**Kick-off: DVD duplicator with a disc-loading robot**

Our customer rents media equipment to festivals, churches and training firms. They need a bench-top duplicator that takes blank discs, burns them in five writers, prints them and stacks them unattended. Hirers are untrained, overfill stacks, and reach in while it runs. We will build 150 a year.

**Output**
- Two separate stocks of blanks and one finished stack, at least 200 discs each. Leave a place for one further stack.
- Discs are 120 x 1.2 mm, hole 15 mm, 16 g. Take one at a time.
- Any transfer, including the return, within 12 s.

**Must fit**
- Standard 5.25 inch SATA writers: body 146 x 41.3 mm. The open tray holds the disc's centre 62 mm ahead of the front.
- The customer's disc printer: 202 x 330 x 167 mm, about 7 kg, own mains lead, USB. The open tray holds the disc's centre 70 mm ahead of the front.
- Their transit case: 540 wide, 760 deep, 660 high inside.
- Two people carry it: at most 40 kg empty.

**Use**
- 230 V, at most 240 W without the printer. Electrical safety to EN 62368-1.
- Rooms up to 30 °C; air leaving the writers at most 50 °C.
- The loader may push on a hand with at most 50 N, and must not drop when power fails.
- Driving the loader onto an overfilled stack at its motor's full force must bend nothing.
- The depot changes a failed writer with hand tools within 30 minutes.

**Money**
- Works cost at most €2,600, with writers and printer. Tooling at most €5,000 in all.

Processes and suppliers are open.

The designer's answer:

**1. What the loader really has to carry**

A disc weighs 0.16 N, so payload sizes nothing. Misuse does. The lift has a 0.42 N m stepper on a 20-tooth, 2 mm pitch pulley of 6.37 mm radius. At full torque it pushes 0.42 / 0.00637 = 66 N. I take that upward on the picker, 134 mm from the column's axis, as the load case for arm, carriage and bearings. Two stacks of 250 discs add 500 x 0.16 = 80 N on their platform.

**2. Five places on one circle**

The loader serves two stocks, a finished stack, a spare place and the open trays. In a row at 122 mm pitch they need 610 mm, more than the case's width of 540 mm. Two rows fit, but need a third driven axis. A column that swivels, with an arm that only rises and falls, needs two.

The gripper stands 142 mm from the axis. At 51 degrees between stations, neighbours are 2 x 142 x sin 25.5° = 122 mm apart, so 120 mm discs pass. The swivel covers 240 degrees.

The writers are stacked at 44.5 mm pitch with the printer on top. The printer stands 8 mm further back than the writers, which cancels the difference between 70 and 62 mm. All six trays therefore open at one point of the arc. Slots under the writers' cage (±1 mm) and in the printer's locating plate (±2 mm) set them there.

**3. Stacks that set the column's height**

Each bin is a ring of 13 mm aluminium rods that leaves a 122 mm circle; neighbouring bins share an inner rod. The rods are straight up to 342 mm above the deck and the platform's top is at 40 mm: 302 / 1.2 = 251 discs. Finished discs drop over a central spindle made from the same rod. Rod tips end at 362 mm and the raised gripper's nose at 369 mm, so it swings over every rod. Black plugs fill the unused holes.

**4. Turning the column without tearing its cables**

A second stepper drives the column 5:1 by belt. Direct drive would move the gripper 4.5 mm a full step; this moves it 0.9 mm. With an estimated inertia of 0.01 kg m², reaching 120 degrees/s in 0.1 s takes 0.21 N m. The drive gives 0.82 N m rated.

Two 6005 bearings stand 40 mm apart. The 66 N case loads each with 66 x 134 / 40 = 221 N sideways, with 66 N along the shaft: little against this size's static rating of about 6 kN.

Three torsion cables run down the 14 mm bore of the shaft. They are clamped high on the spine and in an elbow below, 0.43 m apart. 120 degrees each way is 279 degrees/m; the cable is rated for 360. A rubber-ringed screw in an arc under the column's foot stops the swivel about 2 degrees beyond each end.

**5. Raising the arm fast, and letting it down gently**

A screw of 8 mm lead would turn at 1,875 rpm for 250 mm/s, where a small stepper has little torque left. The belt moves 40 mm a turn: 375 rpm. Arm weight, acceleration and friction need about 7 N; the motor gives 26 N rated.

A belt doesn't hold the arm without power, which a fine screw might. A relay therefore shorts the motor's windings, and the arm creeps down.

The carriage runs on four sintered bushes on two 8 mm stainless rods. Bush centres are 41 mm apart and the gripper 113 mm ahead of the rods, so the bushes add 2 x 113 / 41 = 5.5 times their friction coefficient to a load there. Oiled bronze, at about 0.1, adds roughly half the load again, which the belt has in hand.

The arm is a flat 4 mm aluminium plate, dowelled to carriage and picker. At its wire notch by the carriage it is 29.5 mm wide: 66 x 80 / (29.5 x 4² / 6) = 67 MPa, about a third of yield.

**6. Taking exactly one disc**

A suction cup needs a pump and can lift two discs that stick together. I grip the hole instead. A thin steel spear finds the hole and a cone, 5 mm across at its tip, centres it; three pins spread from 13.4 to 16.2 mm across. They reach 1 mm below the disc's face, less than one disc's thickness.

A 12 V solenoid turns an acetal cam through a link. An estimated 1.4 N a pin holds about three times the disc's load. A sprung feeler reports landing, and an infrared beam reports a held disc.

Hirers reach in, so spear and cone are blunt. At worst the lift presses down with 43 N. Where the spear dents a finger by 2 mm, its end of 4 mm radius bears on 6.9 x 1.2 = 8.3 mm², with 5.2 N/mm²; a radius of 1.2 mm would press with 10 N/mm². The cone's tip presses with 43 / 19.6 = 2.2 N/mm²; one 3 mm across would press with 6.1 N/mm². The cone still catches a hole that lies 5 mm off. The spear goes in first, and its outer face stands 4.3 mm outward of the cone's axis, so toward the column the hole may lie only 7.5 - 4.3 = 3.2 mm off. A bin lets its discs stray by 1 mm.

**7. A box without moulds**

€5,000 of tooling rules out a moulded housing of this size. Base and tower are mostly cut and bent steel sheet: pan and panels 1.5 mm, deck 2 mm with three welded channels. One of them lies ahead of the column, so that full bins don't tilt it.

Mains stays inside a closed 300 W computer supply. The 12 V and 5 V rails carry 12.1 A and 10.1 A: 196 W, or 240 W from the wall at 82 % efficiency.

Five writers give off 90 W. A fan in the tower's back draws an estimated 19 m³/h past them, which warms by 90 / 6.4 = 14 K.

The printer's feet stand in its locating plate. Held by its weight alone, its 7 kg could tip off while the machine is carried, so a buckled strap runs over the printer and under an ear on each side of the plate. In the transit case a knock of five times the weight pulls each ear with 7 x 9.81 x 5 / 2 = 172 N. The strap turns back up round the ear's outer bar, so both its strands can pull there. That puts at most 2 x 172 x 27 / 8 / (5.6 x 3² / 6) = 138 MPa in the bar, against its steel's least yield of 140 MPa. That is too close for an assumed knock, so the bar must be made wider before release.

**8. How the pieces are made**

- Panels, brackets, plates, shells: laser, then brake where bent; most are powder coated or zinc plated. The spear's blade is tumbled before it is bent, which rounds its edges.
- Cage walls: turret punch and brake, because the writers' ledges are lanced.
- Housing, shaft, spacers, bin rods, pins: turned, with flats and threads added.
- Guide rods: turned, then ground.
- Spine, carriage, belt clamp, picker body, cam: milled. Bush seats are reamed in one set-up.
- Cable and ribbon clamps: laser-sintered nylon, which needs no tool.
- Bezel posts: milled ABS.
- Bought: writers, printer, supply, host board, disk, display, steppers, belts, pulleys, bearings, bushes, solenoid, sensors, fans, the printer's strap.

**9. Order of assembly, and the way back in**

1. Fit nuts, host, fan and disk into the pan; add front and rear panels.
2. Hang robot board and bearing housing under the deck; fit bearings, spacers and motor plate.
3. Build the column round its spine. Fit carriage, arm and picker, choosing the cam's shim.
4. Lower the shaft through the bearings. Fit pulley, vane, nut, belt and elbow, then plug in the five leads.
5. Screw down the deck. Finish the remaining plugs through the floor openings.
6. Build the tower, then the platform; lower the sleeve over the column.
7. Thread the strap through the locating plate's ears, set the printer on top and buckle the strap. Align the trays and teach the stations.

The arm's six-core flat cable runs in a rolling loop behind the spine, clamped at its moving end and plugged into a screwed-down connector at the other. For a writer, remove the tower's back and side shells, four screws and two plugs, and slide it out in front. The upper four pass over the platform once the finished discs are taken off and the arm is turned aside.

**10. Check against the brief**

- Stacks: met, 250 discs each against 200; the fourth lobe is the further place. Finished discs fall up to 340 mm down the spindle, which is to be tested.
- Writers and printer: met; the 146 x 41.3 mm bodies have 146.4 mm between the cage's walls and 44.5 mm of pitch, the printer on top has only its strap round it, and all six trays open on the gripper's 142 mm circle.
- One disc at a time: pin depth is right for it; to be tested with sticking discs.
- Transfer: last disc of the further place to the lowest writer and back takes 1,369 mm / 250 + 474° / 120 + 0.2 = 9.6 s before ramps. To be tested against 12 s.
- Case: met, 484 wide, 682 deep with the printer's USB loop, 590 high, in 540 x 760 x 660 mm.
- Mass: about 31 kg empty by estimate; to be weighed.
- Power: 240 W by calculation, with no margin and an assumed efficiency; a more efficient supply must be chosen, and the draw is to be measured.
- EN 62368-1: to be tested.
- Writers' air: 44 °C in a 30 °C room by estimate; to be tested.
- Push on a hand: at most 39 N going up, at the drivers' 1 A; 15 N plus the arm's 4 N going down, at 0.4 A; sideways 1.2 / 0.05 = 24 N close to the column. To be measured. The limit depends on these current settings, since full current gives 66 N. The lift driver's sense resistors of 0.22 ohm therefore cap it at 0.325 / (0.22 + 0.02) / √2 = 0.96 A, whatever the program asks; going down, a wrong setting then gives at most 39 + 4 = 43 N.
- Power failure: creep of 7 mm/s or less by estimate; to be tested. The customer must say whether a creep counts as not dropping; if it doesn't, the lift needs a brake.
- Driven onto a stack: 67 MPa in the arm plate; to be tested on the whole arm.
- Writer change: to be timed. The lowest writer comes out only after the platform.
- Cost and tooling: not costed; both have to be worked out from quotes against €2,600 and €5,000. No piece needs a mould. Sheet metal, shared rods, bushes instead of rail guides, and a standard computer supply are meant to keep both low.

Still open: there is no guard or emergency stop, only the front switch, which takes the power from the arm. A risk assessment has to show whether that will do for untrained hirers; otherwise a guard that stops the arm when opened must be added. Hirers can reach under the blunt spear and cone; that these don't break the skin at 43 N is to be tested, and if they do, the lift's current must be capped lower. A power cut releases a held disc; if the customer can't allow that, the gripper must hold by spring and release by solenoid. Trade-offs I accept: position is counted in steps, without encoders. The front switch doesn't cut the printer's mains.

design.py (build123d, millimetres) builds the pieces and their assembly, and ends with product, the parts list, where each made piece names the folder of its shop programs. Its other words: bodies: what moves as one, the first standing still; joins: how the copies of a body hold; joints: a tree, each at 0 in the pose drawn; holds_by: the pair that keeps a setting, or hand, or load; stops: copies that meet at the end of a range; loops: pins that close a linkage; couples: gears, screws, belts and cables; springs: their two ends; cables: drawn only; order: each copy with the way it comes from, and how far; show: about six seconds of the product at work; along: threaded on before the wire is fixed; in_place: wound, tied or threaded where it sits; carries: the load of its use; yearly: how many are made in a year; spec: the ratings, loads, sizes and flows of such a product; drives: what moves each axis; tools: tool points with their payload. Part 1 of 5:

FILE: design.py
"""Disc-loading robot of a DVD duplicator: a swivelling column with a lifting picker arm, five writers, a printer and two bins."""
import math

from build123d import *


UP, DOWN, LEFT, RIGHT, FRONT, REAR = (0, 0, 1), (0, 0, -1), (-1, 0, 0), (1, 0, 0), (0, -1, 0), (0, 1, 0)
ABOVE, BELOW = (Align.CENTER, Align.CENTER, Align.MIN), (Align.CENTER, Align.CENTER, Align.MAX)

# ---------------------------------------------------------------- stock and standards
THIN, SHEET, DECK_T, PLATE_T, THICK = 1, 1.5, 2, 3, 4  # sheet thicknesses
LEAD_IN = 0.5  # chamfer of bores, spigots and shaft ends
PITCH = {2: 0.4, 2.5: 0.45, 3: 0.5, 4: 0.7, 5: 0.8}  # ISO coarse threads
CLEAR = {2: 2.4, 2.5: 2.9, 3: 3.4, 4: 4.5, 5: 5.5}  # ISO 273 clearance holes
CLINCH = {3: (4.2, 6.3, 1.5), 4: (5.4, 7.9, 2), 5: (6.4, 8.7, 2)}  # self-clinching nuts: hole, body, height
SINK_D = 9  # countersink for ISO 10642 M4
INSERT_D, INSERT_L, INSERT_HOLE_L = 4, 6, 8  # heat-set insert M3, and the depth of its hole
DISC_D, DISC_T, DISC_HOLE = 120, 1.2, 15  # ECMA-267 disc
MOTOR_SIDE, MOTOR_L, MOTOR_BOLTS, MOTOR_PILOT = 42.3, 40, 31, 22  # NEMA 17 face
MOTOR_SHAFT, MOTOR_SHAFT_L, MOTOR_FLAT, MOTOR_FLAT_L = 5, 24, 2, 15
BELT_PITCH, BELT_W, BELT_BACK, BELT_LAND = 2, 6, 0.376, 0.254  # GT2 belt
BELT_TOOTH = [(0.216, 0.706), (0.481, 0.471), (0.68, 0)]  # half a tooth: along the belt, below the land
PINION_TEETH, PINION_HUB, PULLEY_HUB_L, PULLEY_FACE, SET_SCREW_L = 20, 16, 7, 7, 5
PINION_R = PINION_TEETH * BELT_PITCH / (2 * math.pi)  # to the belt's pitch line
PULLEY_MID = PULLEY_HUB_L + 1 + PULLEY_FACE / 2  # from the hub's end to the middle of the belt
SWITCH_BOLTS, SWITCH_BAR, SENSOR_THREAD_L = 14, 2, 5  # slotted optical switch

# ---------------------------------------------------------------- base: x from the left wall, y from the front, z from the underside
BASE_W, BASE_D, BASE_H = 470, 585, 100
FOOT_H, FOOT_SEAT = 12, 3.4
FEET = [(x, y) for x in (35, BASE_W - 35) for y in (45, BASE_D - 40)]
RIM_Z = BASE_H - DECK_T
FLANGE, FLANGE_Y, LIP = 17, 62, 18  # the pan's top flanges, where they begin, and the panels' lips
SLOPE, CREASE_Z = 37, 68  # the control strip
SLOPE_Y = THIN + (RIM_Z - CREASE_Z) / math.tan(math.radians(SLOPE))
DECK_Y = 43
INSET = 8  # screws from the edges of deck and top plate
DECK_SIDE_Y, CAGE_FOOT_Y = (140, 268), (390, 500)
DECK_FRONT = [(x, 52) for x in (65, BASE_W - 65)]
DECK_REAR = [(x, BASE_D - 10) for x in (215, BASE_W - 65)]
FRONT_LIP = [(x, THIN + 11) for x in (30, BASE_W / 2, BASE_W - 30)]
REAR_LIP = [(x, BASE_D - 11) for x, _ in FRONT_LIP]
HATCH_X, HATCH_Y, HATCH_GAP = (179, 300), (293, 440), 0.5
HATCH_CLEAR = 2  # from the platform's edge
HATCH_SCREWS = [(232, 299), (246, 433)]
STIFFENER_L, STIFFENER_W, STIFFENER_H, STIFFENER_NUT = 404, 30, 16, 7
FRONT_STIFFENER_Y = 181  # ahead of the column, so that full bins don't tilt it
FLOOR_COVERS, FLOOR_OPENING, FLOOR_LAP = [(229, 257.5), (370, 257.5)], (114, 165), 12  # under the swivel drive and the robot board
LEAD_LANE, LEAD_PITCH = (450, 100), 2.6  # the front switch's leads run along the right wall and the front
CLIPS, CLIP_GAP = [((LEAD_LANE[0], 300), REAR), ((330, LEAD_LANE[1]), RIGHT), ((130, LEAD_LANE[1]), RIGHT)], 3.2  # their clips, and their height in them
GROMMET_AT, GROMMET_HOLE = (88, 535), 30
FASCIA_Z, FASCIA_S = (1, 66), (2, 51.5)  # lower fascia by height, upper fascia along the slope
ROCKER_AT, ROCKER_HOLE = (22.5, 24), 20
LAMP_X, LAMP_S, LAMP_W, LAMP_H = [54.5 + 30 * k for k in range(4)], 33.5, 20, 5
LAMP_POSTS, LAMP_POST_H = [(69.5, 25), (129.5, 25)], 10
LAMP_BOARD, LAMP_BOARD_AT = (115, 20), (99.5, 30)
DISPLAY_AT, DISPLAY_W, DISPLAY_H = (158, 30), 194, 26
DISPLAY_BOLTS, POST_H = 208, 8
FAN_AT, FAN_SIDE, FAN_T, FAN_FLANGE, FAN_BOLTS = (279, 44.5), 80, 25, 4, 71.5  # 80 mm fan face
FAN_HOLE, FAN_SINK_D = 5.2, 6.7  # for the fans' countersunk screws
GRILLE_R, GRILLE_SLOT, GRILLE_SPOKE = (17, 26.5, 36), 5, 8
SHELF_Y, SHELF_SCREW_Z = (343, 453, 563), 46
SHELF_Z, SHELF_W = 36, 95
DISK_AT, DISK_BOLTS = (52, 420), (61.7, 76.6)  # SFF-8201 bottom holes
BOARD_T = 1.6
FLOOR_POST_H, FLOOR_POST_D, DECK_POST_H = 12, 5.4, 12  # the host's standoffs have a wide barrel, for its 4 mm holes
ROBOT_BOARD, ROBOT_BOARD_AT, ROBOT_BOLTS = (120, 80), (370, 233), (110, 70)  # it hangs under the deck, its sockets toward the floor
ROBOT_SOCKETS = {"power": (-33, -32), "USB": (-10, -34), "lamps": (16, -34), "gripper": (40, -34),
                 "swivel home": (-40, 34), "lift home": (-24, 34), "swivel motor": (8, 34), "lift motor": (36, 33)}
HOST_SIDE, HOST_SET_BACK = 170, 2.1  # mini-ITX board, and its edge from the rear panel's outside
HOST_AT = (205, BASE_D - HOST_SET_BACK - HOST_SIDE / 2)
HOST_BOLTS = [(-78.65, 74.84), (78.83, 51.98), (-78.65, -80.1), (78.83, -80.1)]  # mini-ITX holes C, F, H and J
PORTS, PORTS_X, PORTS_SILL = (158.75, 44.45), 8.25, 3.81  # ATX aperture: size, middle from the board's, and sill under the board's top
SUPPLY, SUPPLY_BOLTS, SUPPLY_THREAD = (125, 100, 63.5), (113, 51.5), (3.5, 0.794)  # SFX supply, with 6-32 UNC threads
SUPPLY_AT, SUPPLY_WINDOW = (392.5, 42), (100, 52)  # in the rear panel
VENT_W, VENT_PITCH, VENTS = 4, 9, [((80, 50), 8, 60), ((213, 75), 17, 28)]  # rows of slots in the rear panel: middle, count and length
EARTH_AT, REAR_EARTH_AT, DECK_EARTH_AT, FRONT_EARTH_AT = (345, 410), (311, 72), (335, 318), (440, 52)  # studs in pan, rear panel, deck and front panel
TERMINAL_T = 0.75

# ---------------------------------------------------------------- swivel: z from the deck's top
AXIS = (229, 231)
SWIVEL_RANGE = [-50, 190]
BEARING_BORE, BEARING_D, BEARING_W = 25, 47, 12  # 6005
BEARING_TOP, BEARING_SPAN = -8, 40
HOUSING_END = BEARING_TOP - BEARING_SPAN - BEARING_W
HOUSING_D, HOUSING_FLANGE, HOUSING_FLANGE_T, HOUSING_PILOT, HOUSING_LIP = 66, 80, 16, 58, 41
HOUSING_BOLT_R, PLATE_BOLT_R, HOUSING_THREAD_L, PLATE_THREAD_L = 34, 28.3, 9.5, 9
SHAFT_BORE, SHAFT_FLANGE, SHAFT_FLANGE_Z, SHAFT_SHOULDER, SHAFT_PILOT = 14, 52, (-2.5, 3.5), 30, 20
SHAFT_END, SHAFT_THREAD_L, SHAFT_PITCH, NUT_D, NUT_H = -87, 8.5, 1.5, 38, 7  # KM5 nut
SHAFT_MOUTH = 2.5  # the radius that the cables leave over
SHAFT_FLAT, FLAT_END, FLAT_ANGLE = 11.3, HOUSING_END - 3, -22
SHAFT_BOLT_R, SHAFT_BOLT_ANGLES = 21, (75, 180, -75)
WHEEL_TEETH, WHEEL_HUB, SHIM_D, SHIM_T = 100, 38, 35, 2
SWIVEL_BELT_TEETH, SWIVEL_CENTRES = 140, 75.7
SWIVEL_BELT_Z = HOUSING_END - SHIM_T - PULLEY_MID
VANE_Z = SWIVEL_BELT_Z - PULLEY_FACE / 2 - 1  # the vane's top face
VANE_R, VANE_W, VANE_H = 50, 10, 11.5
MOTOR_PLATE_R, HOME_ANGLE = 64, 149
TWISTED = {"lift motor": (3.5, 4.3), "gripper": (3.5, 0), "lift home": (2.5, -3.8)}  # the cables in the shaft: diameter, and place in their row
GROOVE_PLAY, RIB_BITE, RIB_W, RIB_PITCH = 0.1, 0.5, 2, 7  # the grooves of their two clamps, and the two ribs in each
ELBOW_ANGLE, ELBOW_W, ELBOW_R, ELBOW_AXIS = 45, 28, 14, -95.5  # the lower clamp: the cables' bend, and their height behind it
ELBOW_CAP_X, ELBOW_CAP_Z, ELBOW_ARM_Z = (-4, 32), (-99, SHAFT_END - 1), (-92.5, -83)
ELBOW_LEG_X, ELBOW_FOOT_X, ELBOW_FOOT_T = (VANE_R + 5, VANE_R + 12), 72, 5  # outside the vane's sweep
ELBOW_GRIP_X, ELBOW_BOLT_X, ELBOW_BOLT_Y, ELBOW_COUNTERBORE = 25, 67, 9.5, (6.2, 1.7)

# ---------------------------------------------------------------- column: x along the arm, z from the deck's top
POSE = -140  # where the arm points
FOOT_D, FOOT_Z, FOOT_TOP = 116, (1, 4.5), 11
FOOT_RECESS, GROOVE_Z = 84, 9.5
STOP_ANGLE, STOP_SWEEP = POSE + sum(SWIVEL_RANGE) / 2 + 180, SWIVEL_RANGE[1] - SWIVEL_RANGE[0] + 2  # the stop meets 2 degrees beyond each end of the range
STOP_D, STOP_Z, STOP_WASHER_T, STOP_TRACK_Z = 14, (3, 7), 1, 7.5  # its buffer ring, and the roof of its track
SLEEVE_D, SLEEVE_T, SLOT_W, SLOT_TOP, SLOT_CORNER = 100, 2, 55, 425, 3
CAP_Z, CAP_SLANT, CAP_SCREW_Y, CAP_BLEND = 456, 24, 16.5, 0.7
SPINE_X, SPINE_W = (9, 19), 40
SPINE_TOP, SPINE_BOLT_Y, SPINE_THREAD_L, RIBBON_THREAD_L = 442, 11, 12, 6
GROOVE_X, MOTOR_SEAT = (SPINE_X[0] - 0.05, SPINE_X[1] + 0.05), MOTOR_PILOT + 0.1
MOTOR_COUNTERBORE, HEAD_COUNTERBORE = (6, 3.5), (7.5, 3)  # diameter and depth
ROD_D, ROD_X, ROD_Y = 8, 29, 18
ROD_Z, ROD_THREAD_L = (8, 427), 9
IDLER_Z, IDLER_D, IDLER_W, IDLER_RIM = 22, 18, 8.5, 0.75
AXLE_D, AXLE_L = 5, IDLER_W + 0.5  # the inner rings of the idler's bearings
IDLER_SCREW_Z, IDLER_WASHER_T, IDLER_BRACKET_W, IDLER_BRACKET_Z = (45, 56), 0.5, 13, (16, 66)
LIFT_BELT_X, LIFT_BELT_TEETH = 27.5, 410
LIFT_PULLEY_GAP = 7  # from the motor's face, so that the set screw meets the flat
LIFT_CENTRES = (LIFT_BELT_TEETH - PINION_TEETH) * BELT_PITCH / 2
LIFT_MOTOR_Z = IDLER_Z + LIFT_CENTRES
HEAD_X, HEAD_W, HEAD_Z, HEAD_BOLT_Y = 39, 47, (423, 433), 7
BRACKET_BOLT_Y, BRACKET_BOLT_Z, BRACKET_W = 12, 437.3, 46  # the cap's bracket
BUFFER_T = 3
RIBBON_X, RIBBON_Y, RIBBON_Z = -14, (-23.6, 25.45), 223  # the flat cable's fixed and moving strand, and its fixed end
CLAMP_BOLTS, CLAMP_T, CLAMP_END = 15, 3, RIBBON_X - 13
CABLE_CLAMP, CABLE_CLAMP_Z, CABLE_CLAMP_BOLT_Y, CABLE_CLAMP_THREAD_L = (7, 30, 14), 348, 11, 6  # high on the spine, so that the cables twist over a long run

# ---------------------------------------------------------------- arm: x from the swivel axis, z from the top of the gripped disc
REACH, ARM_Z = 142, 382
CARRIAGE_X, CARRIAGE_W, CARRIAGE_Z, CARRIAGE_BLEND = (21, 41), 52, (-15, 38), 3
LIFT_TRAVEL = ARM_Z + CARRIAGE_Z[0] - FOOT_TOP - BUFFER_T
WING_X, WING_Y, WING_BOLT_Y = 28.5, 35, 31
CHANNEL_X, CHANNEL_W = 35, 19
ARCH_W, ARCH_Z = 12, -1
NOTCH, NOTCH_Z = 7, (13, 24.5)  # the wires' way across the carriage's corner
BUSH_D, BUSH_L, BUSH_PRESS = 12, 12, 0.04  # s7 in H7
CLAMP_X, CLAMP_BACK, CLAMP_Z, CLAMP_RELIEF = (23.5, CHANNEL_X), -3, (3.5, 20.5), (27.2, 4)  # the belt clamp, relieved for the idler bracket's screws
CLAMP_SQUEEZE, CLAMP_PLAY, CLAMP_GROOVE, CLAMP_PLATE_T = 0.1, 0.2, (1.3, 0.9), 2  # on the belt's back, and beside its edges
CLAMP_FACE, CLAMP_POCKET = PINION_R + BELT_BACK - CLAMP_SQUEEZE, (LIFT_BELT_X - BELT_W / 2 - CLAMP_PLAY, LIFT_BELT_X + BELT_W / 2 + CLAMP_PLAY)
GROOVE_END = CLAMP_POCKET[1] + 0.4  # the grooves' round corners lie beyond the belt's edge
CLAMP_SCREW_Y, CLAMP_SCREW_PITCH, CLAMP_COUNTERBORE, JAW_SCREW_X, JAW_SCREW_PITCH = 0.5, 11.6, (6, 3.5), 32.7, 4.2
FLAG_BOLT_Z, LEAF_BOLT_Z, LEAF_Y, LEAF_Z = (20, 31), (1, 8.5), 25, (-3, 16.5)
RIBBON_CLAMP_Z, RIBBON_CLAMP_T, RIBBON_CLAMP_H = 10, 4.5, 7
CORE_D, CORE_Z, PAD_W, PAD_T, PAD_SQUEEZE = 0.9, 17, 7, 1.5, 0.3  # the flat cable's cores, the lowest one's height, and the rubber that grips them
KEEPER_T, KEEPER_GAP, KEEPER_FOOT, KEEPER_BOLT_Z = 3, 1.3, (2.5, 8.3, 8), 29.5
PLATE_Z, PLATE_W, PLATE_X = (21, 21 + THICK), 39, (41.3, 152)
SEAT_X, SEAT_W = 54, 38  # the carriage's shelf, under which the arm plate hangs
PLATE_BOLT_X, PLATE_BOLT_Y, PLATE_DOWEL_Y, PLATE_DOWEL = 48.5, 9, 15.5, (3, 8)
DOWEL_SLOT = (3.6, 3.04)
COVER_W, COVER_X, COVER_Z, COVER_NOSE = 42, (41.3, 162), (12, 40.6), 20
COVER_LEG_X, COVER_LEG_Z, COVER_GUSSET, COVER_SCREW_X = 47, -14, 22, (69, 119)
ARM_BOARD, ARM_POST_H, PILLAR_H = (62, 26), 7, 10
ARM_SOCKETS = {"flat cable": (-27, 8), "solenoid": (0, 9.5), "emitter": (-7.5, -9.5), "receiver": (0, -9.5), "feeler": (8, -9.5)}
SOLENOID_AT, SOLENOID, SOLENOID_AXIS, SOLENOID_BOLTS = (75, 10), (30, 16, 14), 7.9, [(-7.5, -5), (7.5, 5)]
SOLENOID_SET, SOLENOID_SPRING = 2, (6, 6.8)  # the length of its slots; its spring's bore and outside
STROKE, PLUNGER_D, PLUNGER_CLIP, PLUNGER_EYE, PLUNGER_END = 4, 5.5, 24, 27.3, 30  # released, from the frame's middle
PLUNGER_Z, PLUNGER_SLOT = PLATE_Z[0] - SOLENOID_AXIS, 1.65
BODY_X, BODY_W, BODY_T = (105, 154), 22, 8
HEEL_X, HEEL_Z, BEVEL_ANGLE = 120, 1, 30  # the sole is relieved behind the feeler, and bevelled for the receiver
CONE_D, CONE_LAND, CONE_TIP, CONE_ANGLE = 14.5, 1.5, 5, 30  # centres the disc's hole before the pins enter it
CONE_L = (CONE_D - CONE_TIP) / 2 / math.tan(math.radians(CONE_ANGLE))
LUG_X, LUG_Y, LUG_BOLTS = 120, 6, [(109, 2), (116, -7)]
LUG_DOWELS, LUG_DOWEL, LUG_DOWEL_DEPTH = [(108, -8), (114.5, 3.5)], (2, 8), 5
BLADE_FLOOR, BLADE_THREAD_L, LEDGE_Z = 0.6, 7.6, 12
CAM_R, CAM_Z, CAM_HUB_D, CAM_PIVOT, CAM_PIVOT_L = 10, (9.25, 12.25), 8, 4, 6
PIVOT_FLANGE, PIVOT_RECESS = (6, 0.8), (6.2, 1)  # the flange of the pivot's insert, and the counterbore that stops it
PIVOT_SEAT = BODY_T - PIVOT_RECESS[1] + PIVOT_FLANGE[1]
CAM_SHIM, CAM_GAP = 0.3, 0.05  # DIN 988 shims, chosen from 0.1 to 0.7 to leave cam and pins 0.05 to 0.15 of end float
CAM_HUB_Z = PIVOT_SEAT + CAM_PIVOT_L - CAM_GAP - CAM_SHIM
CAM_TURN = 2 * math.degrees(math.asin(STROKE / 2 / CAM_R))
CRANK_ANGLE = 90 - CAM_TURN / 2
PIN_D, PIN_ANGLES, PIN_R, PIN_TRACK = 2, (0, 120, 240), (5.7, 7.1), 2.1  # the pins span 13.4 drawn in and 16.2 spread
COLLAR_D, COLLAR_T, PIN_TIP, NECK_D, NECK_Z = 7, 1.2, -1, 1.7, (-0.6, -0.1)
GUIDE_Z, PIN_WINDOW, PIN_WINDOW_Z = PIN_TIP - 0.3, PIN_D + 0.6, -1.8  # the floor of the pins' guides, and the first pin's way through the blade
CAM_BORE, LINK_EYE, LINK_PIN_L = CAM_PIVOT + 0.1, PIN_D + 0.05, 8  # running fits
CRANK_EYE, CRANK_PLAY, CRANK_TOP = 3, 0.08, 17  # the cam's peg stands higher than the link can lift
CLIP_GROOVE_D, CLIP_GROOVE_Z = 1.5, (BODY_T - 0.05, BODY_T + 0.4)  # DIN 6799
FEELER_AT, FEELER_STROKE, FEELER_D, FEELER_TOP = (124, -3), 2, 4.6, 13.5
FEELER_SEAT, FEELER_WELL, FEELER_WELL_Z = 1, 3, 6.5  # the head's top, and the spring's well
BLADE_T, BLADE_W, BLADE_TOP, BLADE_SCREW_Y, BLADE_SCREW_Z = 1.2, 21.4, 11, 4.2, 5.3
SPEAR_X, SPEAR_W, SPEAR_TIP = 145.1, 11, -13
TAB_X, TAB_Y, TAB_W, EMITTER_Z = 57, -7, 14, -17
TAB_BOLT_X, EMITTER_HOLE, BEAM_ANGLE = (67, 76), 3.1, 24  # the emitter looks up at the receiver
RECEIVER_Y, RECEIVER_Z, RECEIVER_BOLT_Y = -7, 4.5, -1.5
FEELER_SPRING = {"wire": 0.15, "outer": 2.5, "active_coils": 13, "free_length": 6.1, "fitted_length": FEELER_WELL_Z - FEELER_SEAT}

# ---------------------------------------------------------------- platform: about the swivel axis, z from the deck's top
STATION_PITCH = 51
STATIONS = [-103 + STATION_PITCH * k for k in range(4)]  # spindle, first bin, second bin, spare
PLATFORM_R, PLATFORM_HOLLOW, PLATFORM_CORNER = 79, 74, 20
SPACER_D, SPACER_H, SPACER_R = 25, 34, 188
PLATFORM_TOP = 2 * PLATE_T + SPACER_H
BIN_ROD_D, BIN_ROD_L, BIN_ROD_CONE, BIN_ROD_TIP = 13, 359, 20, 6
INNER_ROD_R, OUTER_ROD = 99.5, (REACH + 50.2, 45.1)  # they leave a circle of 122 free
SPARE_STUD_R, SPARE_STUD_ANGLE = 48, 42  # about a station
PLUG_HEAD, PLUG_HEAD_T = 20, 2
STUD_THREAD_L, SPACER_THREAD_L = 13.5, 10.5  # in rods and plugs, and in the spacers
PLATFORM_BOLT_R, PLATFORM_BOLT_ANGLES = 178, (-85, -11, 32)
BIN_DISCS, SPINDLE_DISCS = (126, 204), 3

# ---------------------------------------------------------------- tower and printer: z from the deck's top
TOWER_W, TOWER_Y, TOWER_H, SEAM_Z = 176, 310, 223, 134
POST_W, POST_D, POST_CORNER = 13.7, 16, 4
POST_SCREW_END, SHELL_SCREW_END = 22, 10  # the screws of posts and shells, from their ends
WRITER_W, WRITER_H, WRITER_D = 146, 41.3, 170  # SFF-8551 bay
BEZEL_W, BEZEL_H, BEZEL_T, WRITER_PITCH, WRITERS = 148, 42.5, 5, 44.5, 5
WRITER_BOLTS, WRITER_BOLT_Z = (52.4, 131.6), 10.6  # SFF-8551 side holes, from the bezel's front and foot
WRITER_Z = [1 + WRITER_PITCH * k for k in range(WRITERS)]
DOOR_W, DOOR_Z, TRAY_CENTRE, TRAY_Z, TRAY_TRAVEL = 134, (21, 38), 70, (24, 35), 132
CAGE_PLAY, CAGE_SET = 0.2, 2  # beside each writer, and the length of the slots in the feet
CAGE_X = (TOWER_W - WRITER_W) / 2 - CAGE_PLAY
LEDGE_Y, LEDGE_L, LEDGE_W = (349, 462), 12, 5  # the writers lie on these
LEDGE_TOPS = [z + (BEZEL_H - WRITER_H) / 2 for z in WRITER_Z]
TOP_SCREW_Y = [(TOWER_Y + BASE_D) / 2 + 99 * k for k in (-1, 0, 1)]
TAB_L, REAR_TAB_L, POST_PILOT = 24, 12, (2.3, 10)
TOWER_FAN_AT = (TOWER_W / 2, TOWER_H / 2)
SHELL_SEAM, SHELL_LIP, SHELL_EYE = 1.4, 12.8, 6  # the shells' front lips, which hang on the heads of the posts' screws
PRINTER_W, PRINTER_D, PRINTER_H, PRINTER_Y = 202, 330, 167, 318
PRINTER_SEAM, PRINTER_BROW, PRINTER_SLOT = 73.5, (38, 156), (146, 57, 79.5)
PRINTER_SILL, PRINTER_SLIT = 60, 1  # the slot's folded lip, and the relief at each end of it
PRINTER_PAN = ((4 - PRINTER_W / 2, PRINTER_W / 2 - 4), (4, PRINTER_D + 1), (-1, PRINTER_H - 4))  # floor and back, inside the cover
PRINTER_FOOT_D, PRINTER_FOOT_H, PRINTER_FEET = 20, 6, [(x, y) for x in (-73, 73) for y in (47, 247)]
PRINTER_SET = 4  # the length of the locating plate's slots
STRAP_Y, STRAP_W, STRAP_T, STRAP_R = 179, 25, 1.2, 1  # the printer's strap: its middle from the printer's front, its webbing, and the radius of its turns
STRAP_SLOT, EAR_X, EAR_L = (90.6, 94.2), 99.8, 41  # the locating plate's ears: their slots and ends from the tower's middle, and their length
PRINTER_TRAY_Y, PRINTER_TRAY_Z, PRINTER_DISC, PRINTER_TRAVEL = (22, 262), (70, 76), 88, 158
ROLLER_Y, ROLLER_Z, ROLLER_D = (13, 110, 200), 62, 16
KEY_X, KEY_Z = -87, (45, 28.5, 12)


# ================================================================ helpers
def polar(r, angle, z=0):
    return Vector(r * math.cos(math.radians(angle)), r * math.sin(math.radians(angle)), z)


def grid(centre, pitch):
    """The four corners of a rectangle of holes."""
    return [(centre[0] + i * pitch[0] / 2, centre[1] + j * pitch[1] / 2) for i in (-1, 1) for j in (-1, 1)]


def level(z, points):
    return [(x, y, z) for x, y, *_ in points]


def seats(way, points, frame=Location()):
    """Places on a face that looks that way."""
    return [frame * Location(Plane(Vector(point), z_dir=way)) for point in points]


def block(x, y, z, mode=Mode.ADD):
    """A box between three pairs of limits."""
    with Locations((sum(x) / 2, sum(y) / 2, sum(z) / 2)):
        Box(abs(x[1] - x[0]), abs(y[1] - y[0]), abs(z[1] - z[0]), mode=mode)


def across(width, middle=0):
    return middle - width / 2, middle + width / 2


def boss(d, height, way, points):
    with Locations(*seats(way, points)):
        Cylinder(d / 2, height, align=ABOVE)


def bore(d, depth, way, points, mouth=0):
    """Holes into a face that looks that way; mouth is the diameter of a 90 degree countersink."""
    with Locations(*seats(way, points)):
        Cylinder(d / 2, depth, align=BELOW, mode=Mode.SUBTRACT)
        if mouth:
            Cone(d / 2, mouth / 2, (mouth - d) / 2, align=BELOW, mode=Mode.SUBTRACT)


def drilled(d, depth, way, points):
    """Blind holes that end in the drill's point."""
    bore(d, depth, way, points)
    with Locations(*seats(way, [Vector(point) - Vector(way) * depth for point in points])):
        Cone(0, d / 2, 0.3 * d, align=BELOW, mode=Mode.SUBTRACT)


def tapped(m, depth, way, points):
    """Blind threads, drilled three pitches deeper."""
    bore(m, depth, way, points)
    drilled(m - PITCH[m], depth + 3 * PITCH[m], way, points)


def bent(plane, line, t, r=None):
    """The section of a bent sheet. Its metal lies left of the line; r is the inside radius, one thickness if left out."""
    r, corners = r or t, [Vector(point) for point in line]
    legs = [(b - a).normalized() for a, b in zip(corners, corners[1:])]
    turns = list(zip([legs[0], *legs], [*legs, legs[-1]]))
    beside = [corner + Vector(-u.Y - v.Y, u.X + v.X) * (t / (1 + u.dot(v))) for corner, (u, v) in zip(corners, turns)]
    with BuildSketch() as section:
        Polygon(*corners, *reversed(beside), align=None)
        for near, far, (u, v) in list(zip(corners, beside, turns))[1:-1]:
            outside, inside = (near, far) if u.cross(v).Z > 0 else (far, near)
            fillet(section.vertices().sort_by_distance(outside)[0], r + t)
            fillet(section.vertices().sort_by_distance(inside)[0], r)
    return plane * section.sketch


def turned(*outline):
    """A body of revolution about z, from (diameter, z) corners; a third number chamfers that corner."""
    with BuildSketch() as section:
        Polygon(*[(d / 2, z) for d, z, *_ in outline], align=None)
        for d, z, *edge in outline:
            if edge:
                chamfer(section.vertices().sort_by_distance((d / 2, z))[0], edge[0])
    revolve(Plane.XZ * section.sketch, Axis.Z)


def hexagon(flats, z, height, mode=Mode.ADD):
    with BuildSketch(Plane.XY.offset(z)) as section:
        RegularPolygon(flats / 2, 6, major_radius=False)
    extrude(section.sketch, amount=height, mode=mode)


# ================================================================ frames, and the hole patterns that pieces share
BASE = Location((0, 0, FOOT_H))
DECK = BASE * Location((0, 0, BASE_H))
STRIP = Plane((0, THIN, CREASE_Z), RIGHT, (0, -math.sin(math.radians(SLOPE)), math.cos(math.radians(SLOPE))))  # the front panel's slope
PANEL = BASE * STRIP.location
HUB = DECK * Location(AXIS)
COLUMN = HUB * Rot(0, 0, POSE)
ELBOW = HUB * Rot(0, 0, ELBOW_ANGLE)
ROOF = Location((0, 0, CAP_Z), (0, CAP_SLANT, 0))  # the cap's top face, in the column
ARM = COLUMN * Location((0, 0, ARM_Z))
PICKER = ARM * Location((REACH, 0, 0))
PRINTER = DECK * Location((TOWER_W / 2, PRINTER_Y, TOWER_H + SHEET + PRINTER_FOOT_H))

DECK_SIDES = [(x, y) for x in (INSET, BASE_W - INSET) for y in DECK_SIDE_Y] + [(BASE_W - INSET, y) for y in CAGE_FOOT_Y]
CAGE_LEFT, CAGE_RIGHT = ([(x, y) for y in CAGE_FOOT_Y] for x in (INSET, TOWER_W - INSET))
TOP_SCREWS = [(x, y) for x in (INSET, TOWER_W - INSET) for y in TOP_SCREW_Y]
SHELLS = {"lower": (0, SEAM_Z - 0.3), "upper": (SEAM_Z + 0.3, TOWER_H)}
POST_SCREW_Z = [z for low, high in SHELLS.values() for z in (low + POST_SCREW_END, high - POST_SCREW_END)]
SHELL_SCREW_Z = [z for low, high in SHELLS.values() for z in (low + SHELL_SCREW_END, high - SHELL_SCREW_END)]
FAN_SCREWS = [(0, y, z) for y, z in grid(FAN_AT, (FAN_BOLTS, FAN_BOLTS))]
TOWER_FAN_SCREWS = [(x, BASE_D, z) for x, z in grid(TOWER_FAN_AT, (FAN_BOLTS, FAN_BOLTS))]
SUPPLY_SCREWS = [(x, BASE_D, z) for x, z in grid(SUPPLY_AT, SUPPLY_BOLTS)]
DISPLAY_POSTS = [(x, THIN, DISPLAY_AT[1]) for x in across(DISPLAY_BOLTS, DISPLAY_AT[0])]
ROBOT_POSTS = grid(ROBOT_BOARD_AT, ROBOT_BOLTS)
HOST_POSTS = [(HOST_AT[0] + x, HOST_AT[1] + y) for x, y in HOST_BOLTS]
FLOOR_BOLTS = [side + FLOOR_LAP for side in FLOOR_OPENING]
FLOOR_SCREWS = [point for middle in FLOOR_COVERS for point in grid(middle, FLOOR_BOLTS)]
HOUSING_BOLTS = [polar(HOUSING_BOLT_R, STOP_ANGLE + 90 * k) for k in range(4)]  # the first is the swivel's stop
PLATE_BOLTS = [polar(PLATE_BOLT_R, 90 * k) for k in range(4)]
SHAFT_BOLTS = [polar(SHAFT_BOLT_R, angle) for angle in SHAFT_BOLT_ANGLES]
SWIVEL_MOTOR_BOLTS = grid((0, SWIVEL_CENTRES), (MOTOR_BOLTS, MOTOR_BOLTS))
LIFT_MOTOR_BOLTS = grid((0, LIFT_MOTOR_Z), (MOTOR_BOLTS, MOTOR_BOLTS))
HOME_R = VANE_R + 0.6  # the middle of the vane's sweep
HOME_BOLTS = [polar(r, HOME_ANGLE) for r in across(SWITCH_BOLTS, HOME_R)]
ELBOW_BOLTS, ELBOW_CAP_BOLTS = ([(x, y) for y in (-ELBOW_BOLT_Y, ELBOW_BOLT_Y)] for x in (ELBOW_BOLT_X, ELBOW_GRIP_X))
ELBOW_THREADS = [Vector(point).rotate(Axis.Z, ELBOW_ANGLE) for point in ELBOW_BOLTS]  # in the motor plate
CABLE_CLAMP_BOLTS = [(SPINE_X[0], y, CABLE_CLAMP_Z) for y in (-CABLE_CLAMP_BOLT_Y, CABLE_CLAMP_BOLT_Y)]
RODS = [(ROD_X, y) for y in (-ROD_Y, ROD_Y)]
SPINE_BOLTS = [(sum(SPINE_X) / 2, y) for y in (-SPINE_BOLT_Y, SPINE_BOLT_Y)]
RIBBON_PLATE_BOLTS = [(sum(SPINE_X) / 2, -SPINE_W / 2, z) for z in across(10, RIBBON_Z)]
RIBBON_BOLT_X = across(CLAMP_BOLTS, RIBBON_X)
FEELER_SWITCH_BOLTS = [(FEELER_AT[0], y) for y in across(SWITCH_BOLTS, FEELER_AT[1])]
SOLENOID_SCREWS = [(SOLENOID_AT[0] + x, SOLENOID_AT[1] - y) for x, y in SOLENOID_BOLTS]
ARM_BOLTS, ARM_DOWELS = ([(PLATE_BOLT_X, y) for y in (-side, side)] for side in (PLATE_BOLT_Y, PLATE_DOWEL_Y))
CLAMP_SCREWS = [(CARRIAGE_X[1], CLAMP_SCREW_Y, z) for z in across(CLAMP_SCREW_PITCH, sum(CLAMP_Z) / 2)]
CLAMP_THREADS = [(CHANNEL_X, y, z) for _, y, z in CLAMP_SCREWS]
JAW_SCREWS = [(JAW_SCREW_X, CLAMP_FACE, z) for z in across(JAW_SCREW_PITCH, sum(CLAMP_Z) / 2)]
CLAMP_TEETH = [z for z in range(math.ceil(CLAMP_Z[0]), math.ceil(CLAMP_Z[1])) if (LIFT_MOTOR_Z - ARM_Z - z) % BELT_PITCH == 0]
WING_BOLTS = [(CARRIAGE_X[0], -WING_BOLT_Y, z) for z in FLAG_BOLT_Z] + [(CARRIAGE_X[0], WING_BOLT_Y, z) for z in (*LEAF_BOLT_Z, KEEPER_BOLT_Z)]
BEAM = Plane((TAB_X + DECK_T / 2, TAB_Y, EMITTER_Z), REAR, Vector(RIGHT).rotate(Axis.Y, -BEAM_ANGLE))  # from the middle of the emitter's hole
BEVEL_WAY = Vector(LEFT).rotate(Axis.Y, -BEVEL_ANGLE)
RECEIVER_BOLT = Vector(BODY_X[0] + (BODY_T - RECEIVER_Z) * math.tan(math.radians(BEVEL_ANGLE)), RECEIVER_BOLT_Y, RECEIVER_Z)
BLADE_STEPS = [(SPEAR_X - 0.1, BLADE_FLOOR + BLADE_T), (BODY_X[1] - BLADE_T, BLADE_FLOOR + 2 * BLADE_T)]
BLADE_SCREWS = [(BODY_X[1], y, BLADE_SCREW_Z) for y in (-BLADE_SCREW_Y, BLADE_SCREW_Y)]
COVER_POSTS = [(x, 0) for x in COVER_SCREW_X]
LINK_FROM = Vector(SOLENOID_AT[0] + PLUNGER_EYE, SOLENOID_AT[1], PLUNGER_Z)
LINK_TO = Vector(REACH, 0) + polar(CAM_R, CRANK_ANGLE, PLUNGER_Z)
INNER_POSTS = [polar(INNER_ROD_R, STATIONS[0] + STATION_PITCH * (k - 0.5)) for k in range(5)]
OUTER_POSTS = [Vector(OUTER_ROD[0], side * OUTER_ROD[1]).rotate(Axis.Z, angle) for angle in STATIONS for side in (-1, 1)]
BIN_RODS = INNER_POSTS[1:4] + OUTER_POSTS[2:7]
PLUGS = [INNER_POSTS[0], *OUTER_POSTS[:2], OUTER_POSTS[7], INNER_POSTS[4]]
SPINDLE = polar(REACH, STATIONS[0])
SPARE_STUDS = [polar(REACH, angle) + polar(SPARE_STUD_R, angle + side * SPARE_STUD_ANGLE) for angle in STATIONS[:2] for side in (-1, 1)]
STUDS = BIN_RODS + PLUGS + [SPINDLE] + SPARE_STUDS
SPACERS = [polar(REACH if k in (0, 4) else SPACER_R, STATIONS[0] + STATION_PITCH * (k - 0.5)) for k in range(5)]
PLATFORM_BOLTS = [polar(PLATFORM_BOLT_R, angle) for angle in PLATFORM_BOLT_ANGLES]
PLATFORM_NUTS = [Vector(AXIS) + point for point in PLATFORM_BOLTS]  # the first sits in the front panel's lip


# ================================================================ base
def fan_grille(plane, middle):
    """Three rings of slots between four spokes."""
    with BuildSketch(plane) as grille:
        with Locations(middle):
            for r in reversed(GRILLE_R):
                Circle(r)
                Circle(r - GRILLE_SLOT, mode=Mode.SUBTRACT)
            for turn in (45, -45):
                Rectangle(FAN_SIDE, GRILLE_SPOKE, rotation=turn, mode=Mode.SUBTRACT)
    return grille.sketch


def make_pan():
    with BuildPart() as pan:
        line = [(FLANGE, RIM_Z), (0, RIM_Z), (0, 0), (BASE_W, 0), (BASE_W, RIM_Z), (BASE_W - FLANGE, RIM_Z)]
        extrude(bent(Plane.XZ.offset(-THIN), line, SHEET), amount=BASE_D - THIN, dir=REAR)
        # ahead of the flanges the walls run straight up to the deck, with a relief between
        block((0, BASE_W), (0, FLANGE_Y), (RIM_Z - 4, RIM_Z), Mode.SUBTRACT)
        for wall in ((0, SHEET), (BASE_W - SHEET, BASE_W)):
            block(wall, (THIN, FLANGE_Y - SHEET), (RIM_Z - 4, RIM_Z))
        with BuildSketch(Plane.YZ):
            Polygon((THIN, CREASE_Z), (SLOPE_Y, RIM_Z), (THIN, RIM_Z), align=None)
        extrude(amount=BASE_W, dir=RIGHT, mode=Mode.SUBTRACT)
        extrude(fan_grille(Plane.YZ, FAN_AT), amount=SHEET, dir=RIGHT, mode=Mode.SUBTRACT)
        bore(FAN_HOLE, SHEET, LEFT, FAN_SCREWS, FAN_SINK_D)
        bore(CLEAR[3], SHEET, LEFT, [(0, y, SHELF_SCREW_Z) for y in SHELF_Y])
        bore(CLINCH[3][0], SHEET, UP, level(RIM_Z, DECK_SIDES + CAGE_LEFT))
        # the service openings and the holes in the floor
        with BuildSketch():
            with Locations(*FLOOR_COVERS):
                RectangleRounded(*FLOOR_OPENING, 6)
        extrude(amount=SHEET, mode=Mode.SUBTRACT)
        bore(CLINCH[5][0], SHEET, DOWN, FEET)
        bore(FLOOR_POST_D, SHEET, DOWN, HOST_POSTS)
        bore(CLINCH[3][0], SHEET, DOWN, FLOOR_SCREWS)
        bore(CLEAR[3], SHEET, DOWN, FRONT_LIP + REAR_LIP)
        bore(4, SHEET, DOWN, [EARTH_AT])
    return pan.part


def make_floor_cover():
    """One opens the way to the swivel's belt, motor screws, nut and home switch, the other to the robot board's sockets"""
    with BuildPart() as cover:
        with BuildSketch():
            RectangleRounded(*[side + 2 * FLOOR_LAP for side in FLOOR_OPENING], 6)
        extrude(amount=-SHEET)
        bore(CLEAR[3], SHEET, UP, grid((0, 0), FLOOR_BOLTS))
    return cover.part


def strip_windows(grow):
    """The switch's hole and the four lamp windows, in the sketch that is open."""
    with Locations(ROCKER_AT):
        Circle(ROCKER_HOLE / 2, mode=grow)
    with Locations(*[(x, LAMP_S) for x in LAMP_X]):
        Rectangle(LAMP_W + 0.4, LAMP_H + 0.4, mode=grow)


def make_front_panel():
    edge = SHEET + 0.2
    with BuildPart() as panel:
        line = [(FLANGE_Y - 2, RIM_Z), (SLOPE_Y, RIM_Z), (THIN, CREASE_Z), (THIN, SHEET), (THIN + LIP, SHEET)]
        extrude(bent(Plane.YZ.offset(edge), line, SHEET), amount=BASE_W - 2 * edge, dir=RIGHT)
        for x in (0, BASE_W):  # the lower lip clears the pan's bends
            block(across(8, x), (0, FLANGE_Y), (0, 5.5), Mode.SUBTRACT)
        with BuildSketch(STRIP):
            strip_windows(Mode.ADD)
            with Locations(*LAMP_POSTS):
                Circle(CLINCH[3][0] / 2)
        extrude(amount=-SHEET, mode=Mode.SUBTRACT)
        block(across(DISPLAY_W, DISPLAY_AT[0]), (0, 4), across(DISPLAY_H, DISPLAY_AT[1]), Mode.SUBTRACT)
        bore(CLINCH[3][0], SHEET, FRONT, DISPLAY_POSTS)
        bore(CLINCH[3][0], SHEET, UP, level(RIM_Z, DECK_FRONT) + level(2 * SHEET, FRONT_LIP))
        bore(CLINCH[4][0], SHEET, UP, level(RIM_Z, PLATFORM_NUTS[:1]))
        bore(4, SHEET, UP, level(RIM_Z, [FRONT_EARTH_AT]))
    return panel.part


def make_rear_panel():
    """Closes the pan, with the supply, the host's sockets and the air's way out"""
    edge = SHEET + 0.2
    with BuildPart() as panel:
        line = [(BASE_D - LIP, SHEET), (BASE_D, SHEET), (BASE_D, RIM_Z), (BASE_D - LIP, RIM_Z)]
        extrude(bent(Plane.YZ.offset(edge), line, SHEET), amount=BASE_W - 2 * edge, dir=RIGHT)
        for x in (0, BASE_W):  # the lips clear the pan's bends and flanges
            block(across(8, x), across(2 * LIP, BASE_D), (0, 5.5), Mode.SUBTRACT)
            block(across(2 * FLANGE + 1, x), across(2 * LIP, BASE_D), (RIM_Z - 4, RIM_Z), Mode.SUBTRACT)
        block(across(10, HOST_POSTS[0][0]), (BASE_D - LIP, HOST_POSTS[0][1] + 4), (0, 5.5), Mode.SUBTRACT)  # and the host's rearmost standoff
        with BuildSketch(Plane.XZ.offset(-BASE_D)):
            with Locations(SUPPLY_AT):
                RectangleRounded(*SUPPLY_WINDOW, 4)
            with Locations((HOST_AT[0] + PORTS_X, FLOOR_POST_H + BOARD_T - PORTS_SILL)):
                Rectangle(*PORTS, align=(Align.CENTER, Align.MIN))
            for middle, count, length in VENTS:
                with Locations(middle), GridLocations(VENT_PITCH, 0, count, 1):
                    SlotOverall(length, VENT_W, rotation=90)
        extrude(amount=SHEET, mode=Mode.SUBTRACT)
        bore(4, SHEET, REAR, SUPPLY_SCREWS)
        bore(CLINCH[3][0], SHEET, UP, level(RIM_Z, DECK_REAR) + level(2 * SHEET, REAR_LIP))
        bore(4, SHEET, REAR, [(REAR_EARTH_AT[0], BASE_D, REAR_EARTH_AT[1])])
    return panel.part


def make_lower_fascia():
    with BuildPart() as fascia:
        with BuildSketch(Plane.XZ):
            with Locations((BASE_W / 2, sum(FASCIA_Z) / 2)):
                RectangleRounded(BASE_W - 1, FASCIA_Z[1] - FASCIA_Z[0], 2)
            with Locations(DISPLAY_AT):
                Rectangle(DISPLAY_W, DISPLAY_H, mode=Mode.SUBTRACT)
        extrude(amount=THIN, dir=REAR)
    return fascia.part


def make_upper_fascia():
    with BuildPart() as fascia:
        with BuildSketch():
            with Locations((BASE_W / 2, sum(FASCIA_S) / 2)):
                RectangleRounded(BASE_W - 1, FASCIA_S[1] - FASCIA_S[0], 2)
            strip_windows(Mode.SUBTRACT)
        extrude(amount=THIN)
    return fascia.part


def make_light_pipe():
    with BuildPart() as pipe:
        block(across(LAMP_W), across(LAMP_H), (-SHEET, THIN))
        block(across(LAMP_W + 4), across(LAMP_H), (2 - LAMP_POST_H, -SHEET))  # shoulders behind the panel
    return pipe.part


def hatch_plan(gap):
    """It follows the platform's last lobe, so that the hatch lifts out beside it"""
    (left, right), (near, far) = HATCH_X, HATCH_Y
    with BuildSketch() as plan:
        with Locations(((left + right) / 2, (near + far) / 2)):
            Rectangle(right - left - 2 * gap, far - near - 2 * gap)
        with Locations(Vector(AXIS) + polar(REACH, STATIONS[-1])):
            Circle(PLATFORM_R + HATCH_CLEAR + gap, mode=Mode.SUBTRACT)
        fillet(plan.vertices(), 1.5 - gap)
    return plan.sketch


def make_deck():
    with BuildPart() as deck:
        block((0, BASE_W), (DECK_Y, BASE_D), (-DECK_T, 0))
        fillet(deck.edges().filter_by(Axis.Z), 1)
        extrude(hatch_plan(0), amount=DECK_T, dir=DOWN, mode=Mode.SUBTRACT)
        bore(CLEAR[3], DECK_T, UP, DECK_SIDES + DECK_FRONT + DECK_REAR + CAGE_LEFT)
        # holes under the column, the tower and the platform
        bore(HOUSING_PILOT + 0.3, DECK_T, UP, [AXIS])
        bore(CLEAR[5], DECK_T, UP, [Vector(AXIS) + point for point in HOUSING_BOLTS])
        bore(CLINCH[3][0], DECK_T, UP, CAGE_RIGHT + ROBOT_POSTS)
        bore(GROMMET_HOLE, DECK_T, UP, [GROMMET_AT])
        bore(4, DECK_T, UP, [DECK_EARTH_AT])
        bore(CLEAR[4], DECK_T, UP, PLATFORM_NUTS[:1])
        bore(CLINCH[4][0], DECK_T, UP, PLATFORM_NUTS[1:])
    return deck.part


def make_hatch():
    with BuildPart() as hatch:
        extrude(hatch_plan(HATCH_GAP), amount=DECK_T, dir=DOWN)
        bore(CLEAR[3], DECK_T, UP, HATCH_SCREWS)
    return hatch.part


def make_stiffener():
    """A channel under the deck. Two of the three also carry the hatch"""
    near, far = across(STIFFENER_W, -STIFFENER_NUT)
    with BuildPart() as stiffener:
        extrude(bent(Plane.YZ, [(far, -STIFFENER_H), (far, 0), (near, 0), (near, -STIFFENER_H)], SHEET), amount=STIFFENER_L / 2, both=True)
        bore(CLINCH[3][0], SHEET, UP, [(0, 0)])
    return stiffener.part


def make_disk_shelf():
    """An angle on the left wall"""
    with BuildPart() as shelf:
        line = [(SHEET, SHELF_SCREW_Z + 7), (SHEET, SHELF_Z), (SHELF_W, SHELF_Z)]
        extrude(bent(Plane.XZ.offset(10 - SHELF_Y[0]), line, SHEET), amount=SHELF_Y[-1] - SHELF_Y[0] + 20, dir=REAR)
        block((25, SHELF_W), (DISK_AT[1] + 60, BASE_D), (0, BASE_H), Mode.SUBTRACT)  # room for the tower's cables
        bore(CLINCH[3][0], SHEET, LEFT, [(SHEET, y, SHELF_SCREW_Z) for y in SHELF_Y])
        bore(CLEAR[3], SHEET, DOWN, level(SHELF_Z, grid(DISK_AT, DISK_BOLTS)))
    return shelf.part


def circuit_board(size, holes):
    with BuildPart() as board:
        Box(*size, BOARD_T, align=ABOVE)
        bore(3.2, BOARD_T, DOWN, holes)
    return board.part


ROBOT_BOARD_HOLES = grid((0, 0), ROBOT_BOLTS)
LAMP_BOARD_HOLES = [(x - LAMP_BOARD_AT[0], y - LAMP_BOARD_AT[1]) for x, y in LAMP_POSTS]
ARM_BOARD_X = sum(COVER_SCREW_X) / 2
ARM_BOARD_HOLES = [(x - ARM_BOARD_X, 0) for x in COVER_SCREW_X]


def make_robot_board():
    """Microcontroller, two stepper drivers, the lift's relay and the solenoid's switch"""
    return circuit_board(ROBOT_BOARD, ROBOT_BOARD_HOLES)


def make_lamp_board():
    """Four LEDs behind the light pipes"""
    return circuit_board(LAMP_BOARD, LAMP_BOARD_HOLES)


def make_arm_board():
    """Joins the solenoid and the gripper's sensors to the flat cable"""
    return circuit_board(ARM_BOARD, ARM_BOARD_HOLES)

# ================================================================ swivel
def make_bearing_housing():
    """Hangs under the deck. Both bearings go in from below, up to the lip"""
    well, flange_end = SHAFT_FLANGE + 2, -DECK_T - HOUSING_FLANGE_T
    with BuildPart() as housing:
        turned((well, -0.2), (HOUSING_PILOT, -0.2, LEAD_IN), (HOUSING_PILOT, -DECK_T), (HOUSING_FLANGE, -DECK_T, LEAD_IN),
               (HOUSING_FLANGE, flange_end, LEAD_IN), (HOUSING_D, flange_end), (HOUSING_D, HOUSING_END, LEAD_IN),
               (BEARING_D, HOUSING_END, LEAD_IN), (BEARING_D, BEARING_TOP),  # 6005 seat, H7
               (HOUSING_LIP, BEARING_TOP), (HOUSING_LIP, -4.5), (well, -4.5))
        tapped(5, HOUSING_THREAD_L, UP, level(-DECK_T, HOUSING_BOLTS))
        tapped(4, PLATE_THREAD_L, DOWN, level(HOUSING_END, PLATE_BOLTS))
    return housing.part


def spacer_ring(inside, outside):
    length = BEARING_SPAN - BEARING_W
    with BuildPart() as ring:
        turned((inside, 0, LEAD_IN), (outside, 0, LEAD_IN), (outside, length, LEAD_IN), (inside, length, LEAD_IN))
    return ring.part


def make_outer_spacer():
    """Between the outer rings"""
    return spacer_ring(HOUSING_LIP + 1, BEARING_D - 0.2)


def make_inner_spacer():
    """Between the inner rings"""
    return spacer_ring(BEARING_BORE + 0.2, SHAFT_SHOULDER)


def make_hollow_shaft():
    """Carries the column and lets its cables through; the end is threaded M25 x 1.5"""
    low, high = SHAFT_FLANGE_Z
    seat, pilot = BEARING_BORE - 0.01, SHAFT_PILOT - 0.04  # 6005 bore, h6
    with BuildPart() as shaft:
        turned((SHAFT_BORE, high + 4, LEAD_IN), (pilot, high + 4, LEAD_IN), (pilot, high), (SHAFT_FLANGE, high, LEAD_IN), (SHAFT_FLANGE, low),
               (SHAFT_SHOULDER, low), (SHAFT_SHOULDER, BEARING_TOP), (seat, BEARING_TOP), (seat, SHAFT_END, 1), (SHAFT_BORE, SHAFT_END))
        fillet(shaft.edges().group_by(Axis.Z)[0].sort_by(SortBy.RADIUS)[0], SHAFT_MOUTH)
        with Locations(Rot(0, 0, FLAT_ANGLE)):  # for the pulley's set screw and the vane
            block((SHAFT_FLAT, BEARING_BORE), across(BEARING_BORE), (SHAFT_END, FLAT_END), Mode.SUBTRACT)
        bore(CLEAR[4], high - low, DOWN, level(low, SHAFT_BOLTS), SINK_D)
    return shaft.part


def make_motor_plate():
    """Clamps the outer rings and carries motor, home switch and the cables' elbow; slots tighten the belt"""
    with BuildPart() as plate:
        with BuildSketch():
            Circle(MOTOR_PLATE_R)
            RectangleRounded(ELBOW_FOOT_X + 1, ELBOW_W + 2, 4, rotation=ELBOW_ANGLE, align=(Align.MIN, Align.CENTER))
            with Locations((0, SWIVEL_CENTRES)):
                RectangleRounded(MOTOR_SIDE + 6, MOTOR_SIDE + 8, 4)
                SlotCenterToCenter(3, MOTOR_PILOT + 0.4, rotation=90, mode=Mode.SUBTRACT)
            with Locations(*SWIVEL_MOTOR_BOLTS):
                SlotCenterToCenter(3, CLEAR[3], rotation=90, mode=Mode.SUBTRACT)
            Circle(HOUSING_LIP / 2, mode=Mode.SUBTRACT)
        extrude(amount=-PLATE_T)
        bore(CLEAR[4], PLATE_T, UP, PLATE_BOLTS)
        bore(2, PLATE_T, UP, HOME_BOLTS)
        bore(3, PLATE_T, UP, ELBOW_THREADS)
    return plate.part


def make_swivel_vane():
    """Keyed by the shaft's flat. Its tip passes the home switch"""
    with BuildPart() as vane:
        extrude(bent(Plane.XZ, [(0, -THIN), (VANE_R + THIN, -THIN), (VANE_R + THIN, VANE_H)], THIN), amount=VANE_W / 2, both=True)
        Cylinder(NUT_D / 2 + 1, THIN, align=BELOW)
        with BuildSketch():
            Circle(BEARING_BORE / 2 + 0.15)
            with Locations((SHAFT_FLAT + 0.15, 0)):
                Rectangle(5, BEARING_BORE, align=(Align.MIN, Align.CENTER), mode=Mode.SUBTRACT)
        extrude(amount=-THIN, mode=Mode.SUBTRACT)
    return vane.part


def elbow_bend():
    """All that lies inside the cables' way, on which the elbow and its cap part."""
    with BuildSketch(Plane.XZ) as bend:
        with Locations((0, ELBOW_AXIS)):
            RectangleRounded(2 * ELBOW_FOOT_X, 3 * ELBOW_R, ELBOW_R, align=(Align.MIN, Align.MIN))
    return bend.sketch


def elbow_grooves():
    """Each cable's groove, round the bend and on past two ribs, in the part that is open."""
    centre = ELBOW_AXIS + ELBOW_R
    first, second = (across(RIB_W, x) for x in across(RIB_PITCH, ELBOW_GRIP_X))
    for d, y in TWISTED.values():
        with BuildSketch(Plane.XY.offset(centre)) as section:
            with Locations((0, -y)):
                Circle((d + GROOVE_PLAY) / 2)
        revolve(section.sketch, Axis((ELBOW_R, 0, centre), FRONT), 90, mode=Mode.SUBTRACT)
        bore(d - RIB_BITE, second[1] - first[0], LEFT, [(first[0], -y, ELBOW_AXIS)])
        for start, end in ((ELBOW_R, first[0]), (first[1], second[0]), (second[1], ELBOW_CAP_X[1])):
            bore(d + GROOVE_PLAY, end - start, LEFT, [(start, -y, ELBOW_AXIS)])
